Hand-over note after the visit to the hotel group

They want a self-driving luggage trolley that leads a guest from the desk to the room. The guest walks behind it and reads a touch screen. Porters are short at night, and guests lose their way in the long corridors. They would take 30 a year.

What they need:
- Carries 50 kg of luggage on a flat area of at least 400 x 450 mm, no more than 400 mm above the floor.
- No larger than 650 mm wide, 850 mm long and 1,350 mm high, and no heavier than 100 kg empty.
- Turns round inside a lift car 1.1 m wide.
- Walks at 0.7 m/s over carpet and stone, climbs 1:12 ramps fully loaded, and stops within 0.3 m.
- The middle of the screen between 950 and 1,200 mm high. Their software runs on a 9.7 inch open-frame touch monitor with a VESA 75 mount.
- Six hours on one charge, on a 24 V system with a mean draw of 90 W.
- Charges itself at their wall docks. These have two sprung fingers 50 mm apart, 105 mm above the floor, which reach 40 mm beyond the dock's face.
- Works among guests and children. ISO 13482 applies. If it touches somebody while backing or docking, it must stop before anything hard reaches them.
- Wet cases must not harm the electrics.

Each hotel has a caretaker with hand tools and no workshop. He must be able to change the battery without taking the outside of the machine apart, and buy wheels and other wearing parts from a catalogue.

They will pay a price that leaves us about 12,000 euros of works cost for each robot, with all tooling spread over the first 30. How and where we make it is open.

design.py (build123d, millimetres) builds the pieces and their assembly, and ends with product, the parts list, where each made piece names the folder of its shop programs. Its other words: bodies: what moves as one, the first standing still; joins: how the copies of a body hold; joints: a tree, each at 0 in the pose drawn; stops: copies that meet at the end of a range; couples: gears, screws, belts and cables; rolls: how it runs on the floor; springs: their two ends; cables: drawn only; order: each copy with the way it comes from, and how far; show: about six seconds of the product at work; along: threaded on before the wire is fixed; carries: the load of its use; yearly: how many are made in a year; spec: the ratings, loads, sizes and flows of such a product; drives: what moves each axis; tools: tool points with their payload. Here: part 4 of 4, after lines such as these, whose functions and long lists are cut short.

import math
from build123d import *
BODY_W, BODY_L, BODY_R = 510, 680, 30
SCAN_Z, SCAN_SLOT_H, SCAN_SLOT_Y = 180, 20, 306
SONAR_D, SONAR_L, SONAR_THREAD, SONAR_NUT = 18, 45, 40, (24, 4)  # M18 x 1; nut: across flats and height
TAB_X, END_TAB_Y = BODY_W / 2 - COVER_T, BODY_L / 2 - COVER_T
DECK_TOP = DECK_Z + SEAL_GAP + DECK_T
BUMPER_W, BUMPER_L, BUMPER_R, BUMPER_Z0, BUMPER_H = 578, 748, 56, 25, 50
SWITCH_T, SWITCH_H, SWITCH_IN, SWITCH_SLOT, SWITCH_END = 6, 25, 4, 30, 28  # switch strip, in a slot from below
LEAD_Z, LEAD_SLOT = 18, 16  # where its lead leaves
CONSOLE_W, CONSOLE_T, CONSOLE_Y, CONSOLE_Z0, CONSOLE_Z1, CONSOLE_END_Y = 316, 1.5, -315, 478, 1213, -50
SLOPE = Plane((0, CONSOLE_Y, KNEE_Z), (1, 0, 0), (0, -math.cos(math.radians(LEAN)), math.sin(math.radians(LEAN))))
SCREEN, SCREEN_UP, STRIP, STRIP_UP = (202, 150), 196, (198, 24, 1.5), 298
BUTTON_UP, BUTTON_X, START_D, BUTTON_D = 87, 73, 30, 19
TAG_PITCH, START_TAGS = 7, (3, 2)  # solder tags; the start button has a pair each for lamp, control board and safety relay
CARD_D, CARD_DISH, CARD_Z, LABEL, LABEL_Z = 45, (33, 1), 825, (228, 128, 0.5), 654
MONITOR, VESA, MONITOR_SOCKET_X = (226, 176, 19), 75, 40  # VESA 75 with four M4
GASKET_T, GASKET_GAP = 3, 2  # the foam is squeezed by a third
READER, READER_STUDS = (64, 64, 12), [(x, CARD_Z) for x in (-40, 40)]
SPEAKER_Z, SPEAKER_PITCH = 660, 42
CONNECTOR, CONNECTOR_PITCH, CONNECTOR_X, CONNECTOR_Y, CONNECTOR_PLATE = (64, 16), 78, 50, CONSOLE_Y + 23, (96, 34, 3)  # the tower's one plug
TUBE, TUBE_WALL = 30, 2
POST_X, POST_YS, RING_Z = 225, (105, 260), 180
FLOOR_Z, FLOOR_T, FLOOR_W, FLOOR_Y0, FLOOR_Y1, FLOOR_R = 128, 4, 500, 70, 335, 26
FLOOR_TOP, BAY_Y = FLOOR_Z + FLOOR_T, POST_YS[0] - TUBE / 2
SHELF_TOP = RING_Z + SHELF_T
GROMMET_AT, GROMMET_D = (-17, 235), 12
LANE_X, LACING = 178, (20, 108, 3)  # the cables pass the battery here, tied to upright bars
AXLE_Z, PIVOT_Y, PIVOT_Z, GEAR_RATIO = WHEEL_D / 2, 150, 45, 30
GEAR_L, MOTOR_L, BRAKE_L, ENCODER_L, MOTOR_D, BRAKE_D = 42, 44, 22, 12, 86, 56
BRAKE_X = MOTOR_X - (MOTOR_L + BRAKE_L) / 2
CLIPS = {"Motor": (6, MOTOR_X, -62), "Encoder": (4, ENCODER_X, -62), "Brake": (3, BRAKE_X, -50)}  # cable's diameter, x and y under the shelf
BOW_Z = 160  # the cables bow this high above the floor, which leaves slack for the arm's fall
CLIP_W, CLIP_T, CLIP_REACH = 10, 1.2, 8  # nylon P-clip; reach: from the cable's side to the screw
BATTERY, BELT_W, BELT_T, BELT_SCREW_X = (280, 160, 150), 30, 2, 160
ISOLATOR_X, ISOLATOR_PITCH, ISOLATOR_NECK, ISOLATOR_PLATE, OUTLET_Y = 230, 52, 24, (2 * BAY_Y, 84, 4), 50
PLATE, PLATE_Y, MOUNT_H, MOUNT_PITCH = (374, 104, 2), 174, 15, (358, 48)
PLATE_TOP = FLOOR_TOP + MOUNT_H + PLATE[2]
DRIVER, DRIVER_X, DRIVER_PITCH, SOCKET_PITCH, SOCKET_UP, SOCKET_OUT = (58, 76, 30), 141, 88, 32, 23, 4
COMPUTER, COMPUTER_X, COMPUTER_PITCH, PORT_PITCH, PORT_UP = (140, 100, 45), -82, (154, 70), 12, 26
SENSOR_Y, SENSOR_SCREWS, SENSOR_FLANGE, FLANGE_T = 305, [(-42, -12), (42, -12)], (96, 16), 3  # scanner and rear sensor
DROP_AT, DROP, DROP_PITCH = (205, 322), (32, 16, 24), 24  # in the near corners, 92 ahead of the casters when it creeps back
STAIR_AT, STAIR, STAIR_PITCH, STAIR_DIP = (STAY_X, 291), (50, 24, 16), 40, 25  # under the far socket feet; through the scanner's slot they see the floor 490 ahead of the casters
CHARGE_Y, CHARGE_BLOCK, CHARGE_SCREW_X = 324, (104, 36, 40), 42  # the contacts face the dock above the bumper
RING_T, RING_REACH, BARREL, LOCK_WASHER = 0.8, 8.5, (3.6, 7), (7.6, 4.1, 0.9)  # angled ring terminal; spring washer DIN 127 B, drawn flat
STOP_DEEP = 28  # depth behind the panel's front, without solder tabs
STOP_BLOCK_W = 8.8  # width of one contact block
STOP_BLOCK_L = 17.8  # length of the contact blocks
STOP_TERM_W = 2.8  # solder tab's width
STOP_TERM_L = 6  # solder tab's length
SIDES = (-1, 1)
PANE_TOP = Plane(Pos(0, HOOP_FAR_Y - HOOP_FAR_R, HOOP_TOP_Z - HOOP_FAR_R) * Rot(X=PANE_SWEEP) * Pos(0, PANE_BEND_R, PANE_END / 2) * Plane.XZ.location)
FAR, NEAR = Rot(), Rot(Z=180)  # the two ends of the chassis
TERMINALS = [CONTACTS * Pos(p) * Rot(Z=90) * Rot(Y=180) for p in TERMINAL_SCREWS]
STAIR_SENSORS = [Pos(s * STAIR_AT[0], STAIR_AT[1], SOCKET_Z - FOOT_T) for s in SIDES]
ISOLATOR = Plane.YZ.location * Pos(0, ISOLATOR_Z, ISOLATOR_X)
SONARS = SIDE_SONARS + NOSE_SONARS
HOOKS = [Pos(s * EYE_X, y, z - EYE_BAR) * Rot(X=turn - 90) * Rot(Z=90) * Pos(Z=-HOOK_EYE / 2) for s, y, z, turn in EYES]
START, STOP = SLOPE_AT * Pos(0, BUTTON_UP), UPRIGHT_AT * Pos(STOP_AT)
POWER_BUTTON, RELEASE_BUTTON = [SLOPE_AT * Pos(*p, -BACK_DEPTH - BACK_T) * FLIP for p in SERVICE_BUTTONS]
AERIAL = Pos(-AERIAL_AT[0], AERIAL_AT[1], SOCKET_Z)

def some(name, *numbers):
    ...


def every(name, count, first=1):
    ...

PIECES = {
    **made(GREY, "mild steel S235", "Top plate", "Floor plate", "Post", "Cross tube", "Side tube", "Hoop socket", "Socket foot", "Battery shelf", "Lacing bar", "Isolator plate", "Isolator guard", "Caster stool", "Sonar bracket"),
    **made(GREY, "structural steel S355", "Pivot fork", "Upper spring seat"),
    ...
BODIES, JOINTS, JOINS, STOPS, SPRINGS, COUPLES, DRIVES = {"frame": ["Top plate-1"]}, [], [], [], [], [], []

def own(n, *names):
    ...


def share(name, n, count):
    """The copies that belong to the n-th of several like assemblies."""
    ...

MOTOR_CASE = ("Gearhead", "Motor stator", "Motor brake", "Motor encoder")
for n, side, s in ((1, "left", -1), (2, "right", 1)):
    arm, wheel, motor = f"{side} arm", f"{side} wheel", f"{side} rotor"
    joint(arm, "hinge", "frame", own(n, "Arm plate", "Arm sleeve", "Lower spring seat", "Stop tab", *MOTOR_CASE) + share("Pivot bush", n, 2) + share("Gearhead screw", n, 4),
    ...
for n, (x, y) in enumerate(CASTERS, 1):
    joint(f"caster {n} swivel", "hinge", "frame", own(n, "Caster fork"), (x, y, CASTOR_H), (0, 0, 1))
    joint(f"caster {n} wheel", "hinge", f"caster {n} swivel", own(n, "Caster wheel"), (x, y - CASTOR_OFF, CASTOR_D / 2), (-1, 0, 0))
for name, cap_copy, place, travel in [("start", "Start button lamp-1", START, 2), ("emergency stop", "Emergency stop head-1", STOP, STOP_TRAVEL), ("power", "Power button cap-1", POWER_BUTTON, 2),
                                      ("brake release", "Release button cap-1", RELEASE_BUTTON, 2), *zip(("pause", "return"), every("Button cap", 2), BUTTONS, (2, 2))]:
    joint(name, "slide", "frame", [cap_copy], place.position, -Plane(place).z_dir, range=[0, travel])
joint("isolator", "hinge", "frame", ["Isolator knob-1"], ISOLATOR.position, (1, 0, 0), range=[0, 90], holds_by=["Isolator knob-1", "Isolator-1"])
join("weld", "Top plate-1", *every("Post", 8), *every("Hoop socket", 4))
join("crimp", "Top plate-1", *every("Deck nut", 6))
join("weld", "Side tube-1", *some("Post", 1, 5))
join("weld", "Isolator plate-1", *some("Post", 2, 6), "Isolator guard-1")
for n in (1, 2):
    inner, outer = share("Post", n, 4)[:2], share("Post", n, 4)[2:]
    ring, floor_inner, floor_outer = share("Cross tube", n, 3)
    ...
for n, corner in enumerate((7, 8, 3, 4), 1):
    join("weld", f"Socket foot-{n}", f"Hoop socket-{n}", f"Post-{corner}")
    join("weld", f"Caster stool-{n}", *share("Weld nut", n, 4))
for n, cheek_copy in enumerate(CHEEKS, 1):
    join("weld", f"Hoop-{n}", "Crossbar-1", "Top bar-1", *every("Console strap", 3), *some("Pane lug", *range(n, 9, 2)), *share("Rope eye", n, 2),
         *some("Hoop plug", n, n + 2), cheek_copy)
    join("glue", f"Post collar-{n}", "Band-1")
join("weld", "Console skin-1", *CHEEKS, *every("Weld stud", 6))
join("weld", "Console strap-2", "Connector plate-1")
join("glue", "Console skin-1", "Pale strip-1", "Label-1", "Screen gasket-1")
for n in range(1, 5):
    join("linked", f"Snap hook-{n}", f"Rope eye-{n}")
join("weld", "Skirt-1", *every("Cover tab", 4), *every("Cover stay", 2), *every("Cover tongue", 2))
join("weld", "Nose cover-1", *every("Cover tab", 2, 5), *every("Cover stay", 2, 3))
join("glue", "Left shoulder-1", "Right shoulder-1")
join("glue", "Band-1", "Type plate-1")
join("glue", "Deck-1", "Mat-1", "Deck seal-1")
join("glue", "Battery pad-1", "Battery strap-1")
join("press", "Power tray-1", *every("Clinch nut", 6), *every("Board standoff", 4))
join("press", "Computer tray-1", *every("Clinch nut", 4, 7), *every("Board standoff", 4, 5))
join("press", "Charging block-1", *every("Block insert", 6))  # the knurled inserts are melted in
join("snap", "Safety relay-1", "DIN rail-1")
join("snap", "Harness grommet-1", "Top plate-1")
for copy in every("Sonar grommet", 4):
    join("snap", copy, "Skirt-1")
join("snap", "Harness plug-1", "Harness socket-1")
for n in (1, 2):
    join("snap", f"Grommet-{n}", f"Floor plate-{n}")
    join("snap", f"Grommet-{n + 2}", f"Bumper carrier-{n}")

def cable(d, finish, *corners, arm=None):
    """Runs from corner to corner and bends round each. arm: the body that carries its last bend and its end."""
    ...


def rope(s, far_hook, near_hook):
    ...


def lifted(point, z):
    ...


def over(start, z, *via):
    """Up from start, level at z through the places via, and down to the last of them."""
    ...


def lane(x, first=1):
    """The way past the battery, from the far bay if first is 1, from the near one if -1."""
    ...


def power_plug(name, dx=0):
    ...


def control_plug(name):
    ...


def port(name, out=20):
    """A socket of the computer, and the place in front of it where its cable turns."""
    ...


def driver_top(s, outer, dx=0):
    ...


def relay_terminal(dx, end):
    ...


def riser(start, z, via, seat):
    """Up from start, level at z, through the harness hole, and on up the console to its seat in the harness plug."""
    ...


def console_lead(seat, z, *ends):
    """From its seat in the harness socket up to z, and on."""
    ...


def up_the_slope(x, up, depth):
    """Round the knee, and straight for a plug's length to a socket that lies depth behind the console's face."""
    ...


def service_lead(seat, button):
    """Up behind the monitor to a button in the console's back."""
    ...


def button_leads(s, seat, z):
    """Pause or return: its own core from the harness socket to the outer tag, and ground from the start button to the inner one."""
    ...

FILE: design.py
def arm_cables(s, side):
    """Motor, encoder and brake; each is held by a clip under the shelf, and bows from there down to the arm."""
    def bow(name, start_y, end_z):
        d, x, y = CLIPS[name]
        z = RING_Z - CLIP_T - d / 2
        return [(s * x, start_y, z), (s * x, y / 2, z), (s * x, 0, BOW_Z), (s * x, 0, end_z)]

    motor, encoder, brake = bow("Motor", -85, AXLE_Z + MOTOR_D / 2 + 5), bow("Encoder", -116, AXLE_Z + 22), bow("Brake", -75, AXLE_Z + BRAKE_D / 2)
    arm, y, z, low = f"{side} arm", DRIVER[1] / 2 + SOCKET_OUT - PLATE_Y, PLATE_TOP + SOCKET_UP, FLOOR_TOP + TUBE + 4
    outer, inner, plug = s * (DRIVER_X + SOCKET_PITCH / 2), s * (DRIVER_X - SOCKET_PITCH / 2), power_plug(f"{side} brake")
    return [cable(CLIPS["Motor"][0], POWER, (outer, y, z), (outer, y + 14, z), *motor, arm=arm),
            cable(CLIPS["Encoder"][0], SIGNAL, (inner, y, z), (inner, encoder[0][1], z), *encoder, arm=arm),
            cable(CLIPS["Brake"][0], POWER, plug, lifted(plug, RING_Z), (plug.X, -140, RING_Z), (plug.X, -108, low), (s * BRAKE_X, -108, low), *brake, arm=arm)]


def switch_leads(end, z, *via):
    """Both leads of a bumper's switch strip, through two grommets to the safety relay."""
    low, high, seat = BUMPER_Z0 + LEAD_Z, FLOOR_Z - 16, (GROMMET_AT[0], GROMMET_AT[1] + 2)
    below = [(0, BUMPER_L / 2 - SWITCH_IN - SWITCH_T, low), (0, BODY_L / 2 - 22, low), (0, BODY_L / 2 - 50, high), (*seat, high)]
    below = [(end * Pos(p)).position for p in below]
    return [cable(2, finish, *[Vector(p) + (1.1 * s, 0, 0) for p in (*below[:-1], *over(below[-1], z, *via))]) for s, finish in zip(SIDES, (POWER, RED))]


def charging_cable(s, terminal, finish, z):
    start = (terminal * Pos(0, RING_REACH, RING_T + BARREL[1])).position
    return cable(3, finish, start, start - (0, CHARGE_BLOCK[1], 0), *over((GROMMET_AT[0] + 1.7 * s, GROMMET_AT[1] - 1, start.Z), z, *lane(RIGHT_LANE), (60, -160), power_plug("charger", 2.5 * s)))


def stair_cable(s, sensor, z, dx):
    start = sensor.position - (0, STAIR[1] / 2, STAIR[2] / 2)
    return cable(3, SIGNAL, start, *over((start.X, PLATE_Y, start.Z), z, *lane(s * LANE_X), relay_terminal(dx, 1)))


def drop_cable(s, z, dx):
    start = (s * DROP_AT[0], -DROP_AT[1], FLOOR_TOP + DROP[2])
    return cable(3, SIGNAL, start, lifted(start, RING_Z), *over((s * 70, -POST_YS[1], RING_Z), z, relay_terminal(dx, -1)))


BEND, LANE_Y, LEFT_LANE, RIGHT_LANE = 3.4, 135, -LANE_X, LANE_X  # bends are 3.4 diameters in radius
POWER, SIGNAL, RED = "black rubber", "grey plastic", "red plastic"
SCANNER_BACK, OUTLET = (SENSOR_Y - 25, FLOOR_TOP + TUBE + 6), Vector(BATTERY[0] / 2 + 4, OUTLET_Y, SHELF_TOP + BATTERY[2] - 30)
ISOLATOR_IN, ISOLATOR_OUT = [(ISOLATOR * Pos(x, 18, -21)).position for x in (10, -10)]
STOP_TERMINAL = (STOP * Pos(-STOP_BLOCK_W / 2, STOP_BLOCK_L / 2 - 0.8 * STOP_TERM_W, -STOP_DEEP - STOP_TERM_L / 2)).position
SONAR_BACKS = [(p * Pos(Z=-SONAR_L)).position for p in SONARS]
REAR_BACK = (54 - END_TAB_Y, SCAN_Z)
PAST_RELAY = [(LEFT_LANE, LANE_Y), (LEFT_LANE, -114), (-40, -114)]
MONITOR_SOCKET = (SCREEN_UP - MONITOR[1] / 2 + 1, CONSOLE_T + GASKET_GAP + MONITOR[2] / 2)

# Rails
#   VBAT    25.6 V, 30 A   LiFePO4 pack, through the fused isolator to the power board; charged at 4 A through the nose contacts, a diode and 7 A.
#                          With a dead pack, 24 V on those contacts powers the brake release
#   DRIVE   25.6 V, 20 A   VBAT through 20 A and the 30 A relay K1, which can close only when 100 ohms have charged the drivers; 10 A at rated load
#   BRAKE   25.6 V, 2 A    +24V through the safety relay's second output and K2, whose coil hangs on the first; nothing else can feed it
#   +24V    25.6 V, 4 A    VBAT through the latching power button: computer, safety relay with its sensors, the drivers' logic, brakes, converters
#   +12V    12 V, 2 A      converter U1: monitor, laser scanner
#   +5V     5 V, 2 A       converter U2: control board (3.3 V on board), small sensors, lamp
# Loads and inputs
#   each motor, 5 A, 10 A peak, with Hall sensors   its driver (10 A, 20 A peak), 6 mm cable; the drivers hang on DRIVE and on the control board's CAN bus
#   each encoder                                    its driver, 4 mm cable; the count lasts through every stop
#   each driver's logic and safe torque off         safety relay, 5 mm cable, which also brings the encoder's pulses back
#   each brake, 0.3 A                               power board, 3 mm cable; it closes when either output of the safety relay drops
#   stop, start (reset) and release buttons         safety relay, 5 mm cable; the reset has the start button's second contact to itself
#   bumper strips, scanner, stair and drop sensors  safety relay, 2 and 3 mm cables; it tells the control board by CAN which has tripped
#   rear sensor's stop output                       safety relay, 3 mm cable; it bars backing before the bumper touches the guest
#   ultrasonic and rear sensors, front buttons      control board, 3 and 4 mm cables
#   tilt chip                                       on the control board, which holds the robot to 0.5 m/s downhill
#   monitor, card reader, speaker, aerial, scanner  computer; there is no fan
# Settings of the safety relay
#   0.79 m/s only forward, while scanner and stair sensors see a free floor: the stop takes 0.1 s and 2 m/s2, 235 mm
#   The drivers brake with 11 N m a wheel at most, on ramps too, which leaves all four casters on the floor with 50 kg standing at the far pane
#   Back and docking: 0.1 m/s. Turning on the spot: 18 degrees a second, which swings the flanks' ends out at 0.1 m/s. That stop takes 10 + 2.5 mm of the bumper's 15
#   A tripped sensor or bumper ramps the motors down and bars that direction; the robot may creep off the other way. Torque goes off and the brakes close if it doesn't slow
#   The stop button ramps them down, then cuts torque, DRIVE and BRAKE after 0.5 s, until it is turned out and start is pressed
#   The release button lifts the brakes for a minute with torque off; the stop button or more than 0.5 m/s closes them again
CABLES = [
    rope(-1, *HOOKS[:2]), rope(1, *HOOKS[2:]),
    # supply
    cable(5, RED, OUTLET + (0, 8, 0), (ISOLATOR_IN.X, OUTLET_Y + 8, OUTLET.Z), lifted(ISOLATOR_IN, OUTLET.Z), ISOLATOR_IN),  # 6 mm2
    cable(5, RED, *over(ISOLATOR_OUT, 296, (197, -70), (197, -130), power_plug("battery", -3.6))),
    cable(5, POWER, OUTLET - (0, 8, 0), OUTLET + (22, -8, 0), (OUTLET.X + 22, -105, 284), lifted(power_plug("battery", 3.6), 284), power_plug("battery", 3.6)),
    *[charging_cable(*lead) for lead in zip(SIDES, TERMINALS, (POWER, RED), (248, 244))],
    cable(6, POWER, *over(power_plug("left driver"), 214, (40, -248), (-110, -248), driver_top(-1, -1))),
    cable(6, POWER, *over(power_plug("right driver"), 208, driver_top(1, -1))),
    cable(4, POWER, port("supply")[0], *over(port("supply")[1], 222, *PAST_RELAY, power_plug("computer"))),
    cable(4, POWER, *over(control_plug("power"), 222, *lane(RIGHT_LANE), (40, -180), power_plug("control"))),
    cable(3, POWER, (0, *SCANNER_BACK), *over((0, SCANNER_BACK[0] - 14, SCANNER_BACK[1]), 230, *PAST_RELAY, power_plug("scanner"))),
    # drives
    *arm_cables(-1, "left"), *arm_cables(1, "right"),
    cable(4, SIGNAL, *over(control_plug("bus"), 230, (90, 112), (RIGHT_LANE, 100), (RIGHT_LANE, -LANE_Y), driver_top(1, 1, 4))),
    cable(4, SIGNAL, *over(driver_top(1, 1, -4), 224, (110, -243), (-110, -243), driver_top(-1, 1, 4))),
    cable(4, SIGNAL, *over(driver_top(-1, 1, -4), 262, relay_terminal(-18, -1))),
    # stop circuit
    cable(5, SIGNAL, *over(power_plug("safety"), 276, relay_terminal(18, 1))),
    *[cable(5, SIGNAL, *over((s * DRIVER_X, DRIVER[1] / 4 - PLATE_Y, PLATE_TOP + DRIVER[2] + SOCKET_OUT), z, relay_terminal(dx, -1))) for s, z, dx in ((-1, 274, -11), (1, 264, 18))],
    cable(3, SIGNAL, (-12, *SCANNER_BACK), *over((-12, SCANNER_BACK[0] - 14, SCANNER_BACK[1]), 270, *lane(LEFT_LANE), relay_terminal(-4, 1))),
    *switch_leads(FAR, 265, *lane(LEFT_LANE), relay_terminal(-11, 1)), *switch_leads(NEAR, 272, relay_terminal(11, -1)),
    stair_cable(-1, STAIR_SENSORS[0], 260, -18), stair_cable(1, STAIR_SENSORS[1], 304, 7), drop_cable(-1, 260, -5), drop_cable(1, 277, 6),
    cable(3, SIGNAL, (-25, *REAR_BACK), *over((-25, -266, SCAN_Z), 270, (-25, -160), relay_terminal(12, 1))),
    cable(5, SIGNAL, *riser(relay_terminal(1, -1), 284, [], 0)),
    # sensors
    cable(3, SIGNAL, SONAR_BACKS[0], *over(SONAR_BACKS[0] + (13, 0, 0), 238, *lane(LEFT_LANE - 14, -1), (0, 192), control_plug("sonar 2"))),
    cable(3, SIGNAL, SONAR_BACKS[1], *over(SONAR_BACKS[1] - (13, 0, 0), 238, *lane(RIGHT_LANE, -1), control_plug("sonar 1"))),
    *[cable(3, SIGNAL, back, *over(back - (0, 14, 0), z, (x, 246), control_plug(name))) for back, z, x, name in zip(SONAR_BACKS[4:], (186, 180), (-20, 135), ("sonar 3", "sonar 4"))],
    *[cable(3, SIGNAL, back, *over(back - (33 * s, 0, 0), 212, control_plug(name))) for back, s, name in zip(SONAR_BACKS[2:], SIDES, ("sonar 5", "sonar 6"))],
    cable(4, SIGNAL, (25, *REAR_BACK), *over((25, -266, SCAN_Z), 254, *lane(RIGHT_LANE, -1), (150, 125), control_plug("rear"))),
    cable(5, "blue plastic", *port("scanner", 25), (12, POST_YS[1], SCANNER_BACK[1]), (12, *SCANNER_BACK)),
    cable(4, SIGNAL, port("control")[0], lifted(control_plug("computer"), PLATE_TOP + PORT_UP), control_plug("computer")),
    cable(3, POWER, *over(AERIAL.position - (0, 0, 12), PLATE_TOP + PORT_UP, (-60, 236))[:-1], *over((-60, 236, PLATE_TOP + PORT_UP), 202, port("aerial")[1])[1:], port("aerial")[0]),
    # to the harness plug, which waits in the shoulder while the tower goes on
    cable(6, POWER, port("monitor")[0], *riser(port("monitor", 30)[1], 294, lane(LEFT_LANE), 2)),
    cable(4, SIGNAL, port("reader")[0], *riser(port("reader")[1], 302, lane(LEFT_LANE), 1)),
    cable(3, SIGNAL, port("speaker")[0], *riser(port("speaker")[1], 316, lane(RIGHT_LANE), 3)),
    cable(5, POWER, *riser(power_plug("console"), 300, [], 4)),
    cable(4, SIGNAL, *riser(control_plug("buttons"), 310, lane(RIGHT_LANE), 5)),
    # from the harness socket
    cable(3, SIGNAL, *console_lead(0, 782, (-4, CONNECTOR_Y + 2, 782), (-4, CONNECTOR_Y + 2, SPEAKER_Z + 15.5))),
    cable(3, POWER, *console_lead(1, 790, *up_the_slope(-MONITOR_SOCKET_X, *MONITOR_SOCKET))),
    cable(4, SIGNAL, *console_lead(2, 800, *up_the_slope(0, BUTTON_UP - TAG_PITCH / 2 - 1.5, 27))),  # six cores
    cable(4, SIGNAL, *console_lead(3, 780, (54, CONSOLE_Y + 8, 800), (54, CONSOLE_Y + 8, CARD_Z + 22), (READER[0] / 2, CONSOLE_Y + 8, CARD_Z + 22))),
    cable(6, POWER, *console_lead(4, 830, *up_the_slope(MONITOR_SOCKET_X, *MONITOR_SOCKET))),
    service_lead(5, RELEASE_BUTTON), service_lead(6, POWER_BUTTON),
    cable(4, SIGNAL, *console_lead(7, 786, lifted(STOP_TERMINAL, 786), STOP_TERMINAL)),
    *button_leads(-1, 0.5, 788), *button_leads(1, 5.5, 830),
]
ABOVE, BELOW, LEFT, RIGHT, AHEAD, BEHIND = Vector(0, 0, 1), Vector(0, 0, -1), Vector(-1, 0, 0), Vector(1, 0, 0), Vector(0, 1, 0), Vector(0, -1, 0)


def put(copies, *moves, **more):
    """A step of the order; the moves lead from the place outward."""
    step = {"put": [copies] if isinstance(copies, str) else copies, **more}
    if len(moves) == 1:
        step.update({"from": list(moves[0].normalized()), "travel": moves[0].length})
    elif moves:
        step["path"] = [list(move) for move in moves]
    return step


def group(name, steps, *moves):
    return [{"group": name, "steps": steps}, put("@" + name, *moves)]


UNDER_CASTER = (BELOW * 25, AHEAD * 25, BELOW * 100)


def caster_steps(n):
    return [put(own(n, "Caster plate", "Caster fork", "Caster wheel"), BELOW * 150), put(share("Caster washer", n, 4), *UNDER_CASTER), put(share("Caster screw", n, 4), *UNDER_CASTER)]


def chassis_steps():
    """The chassis lies on its top plate until the running gear is on."""
    steps = [put("Top plate-1"), put(every("Hoop socket", 4), BELOW * 200), put(every("Post", 8), BELOW * 300), put(every("Socket foot", 4), BELOW * 150)]
    for n in (1, 2):
        steps += group(f"ring {n}", [put(f"Cross tube-{3 * n - 2}"), put(share("Lacing bar", n, 2), ABOVE * 30)], BELOW * 250)
    steps += [put("Side tube-1", BELOW * 150), put("Isolator plate-1", RIGHT * 40), put("Isolator guard-1", RIGHT * 40), put("Battery shelf-1", BELOW * 150), put(some("Cross tube", 2, 3, 5, 6), BELOW * 80),
              put(every("Floor plate", 2), BELOW * 80), put(every("Upper spring seat", 2), BELOW * 60), put(every("Pivot fork", 2), BELOW * 60),
              put(some("Sonar bracket", 1, 3), LEFT * 60), put(some("Sonar bracket", 2, 4), RIGHT * 60)]
    for n in range(1, 5):
        steps += group(f"stool {n}", [put(f"Caster stool-{n}"), put(share("Weld nut", n, 4), ABOVE * 40)], BELOW * 120)
    return steps + [put(every("Deck nut", 6), ABOVE * 30), put(every("Arm buffer", 2), BELOW * 120), put(every("Grommet", 2), BELOW * 150),
                    put(every("Drop sensor", 2), ABOVE * 5, BEHIND * 120), put(every("Drop sensor screw", 4), BELOW * 120),
                    *[step for n in range(1, 5) for step in caster_steps(n)]]


def drive_steps(n, out):
    """The arm is pinned hanging clear of its spring; 100 N on its tail then swing it in far enough to start the droop nut."""
    bushes = share("Pivot bush", n, 2)
    module = [put(f"Arm plate-{n}"), put(f"Arm sleeve-{n}", out * 100), put(own(n, "Lower spring seat", "Stop tab"), ABOVE * 60), put(bushes[0], -out * 40), put(bushes[1], out * 60),
              put(own(n, *MOTOR_CASE, "Motor rotor", "Gearhead shaft"), -out * 150), put(share("Gearhead screw", n, 4), out * 150),
              put(own(n, "Wheel hub", "Tyre"), out * 80), put(f"End washer-{n}", out * 30), put(f"Wheel screw with thread lock-{n}", out * 40)]
    droop = [put(f"Droop screw-{n}"), put(f"Droop washer-{n}", ABOVE * 100), put(f"Droop ring-{n}", ABOVE * 100)]
    return [put(f"Arm spring-{n}", BELOW * 140), *group(f"drive {n}", module, BELOW * 200), put(f"Pivot screw-{n}", out * 200), put(f"Pivot nut-{n}", -out * 20, BELOW * 120),
            *group(f"droop stop {n}", droop, BELOW * 160), put(f"Droop nut-{n}", ABOVE * 15, AHEAD * 25, -out * 140, BELOW * 160),
            put([f"{name} cable clip-{n}" for name in CLIPS], BELOW * 200), put(some("Clip screw", n, n + 2, n + 4), BELOW * 200)]


def sonar_steps(n, out, *inner_way):
    outer, inner = share("Ultrasonic sensor nut", n, 2)
    return [*group(f"sonar {n}", [put(f"Ultrasonic sensor-{n}"), put(outer, out * 30)], out * 80), put(inner, *inner_way)]


def electric_steps():
    charger = [put("Charging block-1"), put(every("Block insert", 2), ABOVE * 30), put(every("Block insert", 4, 3), AHEAD * 30)]
    for n in (1, 2):
        pole = [put(f"Charging contact-{n}"), put(f"Terminal screw-{n}", AHEAD * 30), *[put(copy, BEHIND * 30) for copy in own(n, "Ring terminal", "Terminal washer", "Terminal nut")]]
        charger += [*group(f"pole {n}", pole, AHEAD * 40), put(share("Contact screw", n, 2), AHEAD * 40)]
    power = [put("Power tray-1"), put(every("Clinch nut", 6), BELOW * 20), put(every("Board standoff", 4), BELOW * 30), put(every("Motor driver", 2) + ["DIN rail-1", "Power board-1"], ABOVE * 60),
             put(every("Unit screw with thread lock", 6) + every("Board screw", 4), ABOVE * 60), put("Safety relay-1", ABOVE * 60)]
    computer = [put("Computer tray-1"), put(every("Clinch nut", 4, 7), BELOW * 20), put(every("Board standoff", 4, 5), BELOW * 30), put(["Computer-1", "Control board-1"], ABOVE * 60),
                put(every("Unit screw with thread lock", 4, 7) + every("Board screw", 4, 5), ABOVE * 70)]
    steps = [*group("charger", charger, AHEAD * 120), put(every("Block screw", 2), ABOVE * 40, AHEAD * 120), put("Harness grommet-1", ABOVE * 30), put(every("Tray mount", 8), ABOVE * 300),
             *group("power", power, ABOVE * 300), *group("computer", computer, ABOVE * 300), put(every("Tray screw", 8), ABOVE * 300)]
    for n, sensor, out in ((1, "Laser scanner-1", AHEAD), (2, "Rear sensor-1", BEHIND)):
        steps += [put(sensor, ABOVE * 5, out * 120), put(share("Sensor screw", n, 2), ABOVE * 20, out * 120)]
    for n, out in enumerate((LEFT, RIGHT, LEFT, RIGHT), 1):
        steps += sonar_steps(n, out, -out * 30, BEHIND * 40, out * 120)
    return steps + [put(every("Stair sensor", 2), BELOW * 5, AHEAD * 120), put(every("Stair sensor screw", 4), ABOVE * 40, AHEAD * 120),
                    put("Aerial-1", ABOVE * 20, AHEAD * 120), put("Aerial nut-1", BELOW * 20, AHEAD * 120),
                    put(own(1, "Isolator", "Isolator knob"), LEFT * 80, ABOVE * 200), put(every("Isolator screw", 2), RIGHT * 60),
                    put("Battery-1", ABOVE * 250), *group("strap", [put("Battery strap-1"), put("Battery pad-1", BELOW * 170)], ABOVE * 250), put(every("Strap screw", 2), ABOVE * 250)]


INSIDE, ASIDE = -SLOPE.z_dir * 120, LEFT * 500  # through the left hoop


def tower_steps():
    front = SLOPE.z_dir
    shell = [put("Console skin-1"), put(every("Weld stud", 4), -front * 400), put(every("Weld stud", 2, 5), AHEAD * 400), put("Console cheek-1", LEFT * 30), put("Console cheek-2", RIGHT * 30)]
    monitor = [put("Touch monitor-1"), put("Monitor plate-1", -front * 150), put(every("Monitor screw", 4), -front * 150)]
    return [put("Hoop-1"), put(["Crossbar-1", "Top bar-1", *every("Console strap", 3), *some("Pane lug", 1, 3, 5, 7)], RIGHT * 60), put("Hoop-2", RIGHT * 60), put(every("Hoop plug", 4), BELOW * 60),
            put(some("Pane lug", 2, 4, 6, 8), LEFT * 30, AHEAD * 120), put(some("Rope eye", 1, 2), LEFT * 40), put(some("Rope eye", 3, 4), RIGHT * 40), put("Connector plate-1", BEHIND * 60), *group("console", shell, front * 400),
            put("Pale strip-1", front * 300), put("Label-1", BEHIND * 40),
            put("Screen gasket-1", INSIDE, ASIDE), put(every("Monitor pillar", 4), INSIDE, ASIDE), *group("monitor", monitor, INSIDE, ASIDE), put(every("Monitor screw", 4, 5), INSIDE, ASIDE),
            put("Card reader-1", AHEAD * 120, ASIDE), put(every("Reader nut", 2), AHEAD * 120, ASIDE),
            put(["Start button-1", "Start button lamp-1"], front * 300), *[put(own(n, "Button", "Button cap"), front * 300) for n in (1, 2)],
            put(["Start button nut-1", *every("Button nut", 2)], INSIDE, ASIDE),
            put(["Emergency stop button-1", "Emergency stop head-1"], BEHIND * 60), put("Emergency stop nut-1", AHEAD * 120, ASIDE), put("Emergency stop contacts-1", AHEAD * 120, ASIDE),
            put("Harness socket-1", BELOW * 30, AHEAD * 120, ASIDE), put(every("Connector screw", 2), BELOW * 30, AHEAD * 120, ASIDE),
            put("Lower pane-1", BEHIND * 60, ASIDE), put("Upper pane-1", PANE_TOP.z_dir * 80, ASIDE), put(every("Pane screw", 10), BEHIND * 60, ASIDE), put(every("Pane screw", 2, 11), PANE_TOP.z_dir * 80, ASIDE),
            put(every("Post screw", 8), BEHIND * 60, ASIDE), put(every("Post sleeve", 2), BELOW * 250), put(every("Post collar", 2), BELOW * 200)]


def cover_steps():
    skirt = [put("Skirt-1"), put(every("Cover tab", 4), BELOW * 100), put(every("Cover stay", 2), BELOW * 200), put(every("Cover tongue", 2), AHEAD * 40),
             put(some("Sonar grommet", 1, 3), LEFT * 40), put(some("Sonar grommet", 2, 4), RIGHT * 40)]
    nose = [put("Nose cover-1"), put(every("Cover tab", 2, 5), BELOW * 100), put(every("Cover stay", 2, 3), BEHIND * 100), *sonar_steps(5, AHEAD, BEHIND * 200), *sonar_steps(6, AHEAD, BEHIND * 200)]
    back = [put("Console back-1"), put("Speaker-1", BEHIND * 60), put(every("Speaker screw", 4), AHEAD * 300), put(every("Speaker nut", 4), BEHIND * 60),
            *[put(own(1, name, f"{name} cap"), INSIDE) for name in ("Power button", "Release button")], put(own(1, "Power button nut", "Release button nut"), -INSIDE)]
    return [put("Band-1", ABOVE * 150), put("Type plate-1", LEFT * 40), put(every("Band screw", 2), ABOVE * 60), put("Left shoulder-1", ABOVE * 60), put("Right shoulder-1", ABOVE * 160),
            put(every("Shoulder screw with thread lock", 4), ABOVE * 180), *group("tower", tower_steps(), ABOVE * 320),
            *[step for name in ("Hoop washer", "Hoop bolt") for step in (put(some(name, 1, 2), BEHIND * 120), put(some(name, 3, 4), BEHIND * 80, ABOVE * 200, ASIDE))],
            put(every("Sleeve screw", 4), BEHIND * 60, ASIDE), put("Harness plug-1", BELOW * 30, AHEAD * 120, ASIDE),
            *group("console back", back, AHEAD * 25, BELOW * 80, AHEAD * 100, ASIDE), put(every("Back screw", 4), AHEAD * 100, ASIDE), put(every("Back screw", 2, 5), INSIDE, ASIDE),
            *group("skirt", skirt, BEHIND * 700), *group("nose", nose, AHEAD * 200), put(every("Cover screw", 4), ABOVE * 200, ASIDE)]


def bumper_steps(n, out):
    cushion = [put(f"Bumper cushion-{n}"), put(f"Bumper switch-{n}", BELOW * 40)]
    half = [put(f"Bumper carrier-{n}"), put(share("Bumper bracket", n, 4), ABOVE * 60), put(f"Grommet-{n + 2}", -out * 30, ABOVE * 120), *group(f"cushion {n}", cushion, out * 400)]
    screws, side = share("Bracket screw", n, 8), out.cross(ABOVE)
    return [*group(f"bumper {n}", half, out * 400), put(screws[:2], ABOVE * 40, -side * 80), put(screws[2:4], ABOVE * 40, side * 80), put(screws[4:], ABOVE * 40, out * 80)]


ORDER = [*chassis_steps(), *drive_steps(1, LEFT), *drive_steps(2, RIGHT), *electric_steps(), *bumper_steps(1, AHEAD), *bumper_steps(2, BEHIND), *cover_steps(),
         *group("deck", [put("Deck-1"), put("Mat-1", ABOVE * 20), put("Deck seal-1", BELOW * 20)], ABOVE * 30, LEFT * 600),
         put(every("Deck screw", 3), ABOVE * 50, LEFT * 150), put(every("Deck screw", 3, 4), ABOVE * 50, RIGHT * 150), *[put(own(n, "Snap hook", "Snap hook gate"), out * 40) for n, out in enumerate((LEFT, LEFT, RIGHT, RIGHT), 1)]]

product = {
    "name": "Hotel porter robot",
    "yearly": 30,
    "pieces": PIECES,
    "bodies": BODIES,
    "joins": JOINS,
    "joints": JOINTS,
    "stops": STOPS,
    "springs": SPRINGS,
    "couples": COUPLES,
    "drives": DRIVES,
    "tools": [{"on": "Deck-1", "at": [0, 0, DECK_TOP], "payload_kg": 50}],
    "rolls": {"along": [0, 1, 0], "wheels": [["left wheel", "Tyre-1"], ["right wheel", "Tyre-2"], *[[f"caster {n} wheel", f"Caster wheel-{n}"] for n in range(1, 5)]]},
    "carries": [{"on": ["Deck-1"], "newtons": 500}],
    "cables": CABLES,
    "order": ORDER,
    "show": [{"move": {"start": 2}, "seconds": 0.3}, {"light": True, "move": {"start": 0}, "seconds": 0.3}, {"move": {"roll": 700}, "seconds": 2.2},
             {"move": {"return": 2}, "seconds": 0.4}, {"move": {"return": 0}, "seconds": 0.4},
             {"move": {f"caster {n} swivel": 180 for n in range(1, 5)}, "seconds": 0.8}, {"move": {"roll": 0}, "seconds": 2}],
    "spec": {"size": [BUMPER_W, BUMPER_L, CONSOLE_Z1], "grams": 90000,
             "volts": 24, "watts": 90,  # the pack gives 25.6 V; the watts are a mean over a run with load
             "run_hours": 6, "mates": [["Monitor plate-1", "VESA 75"]]},
}
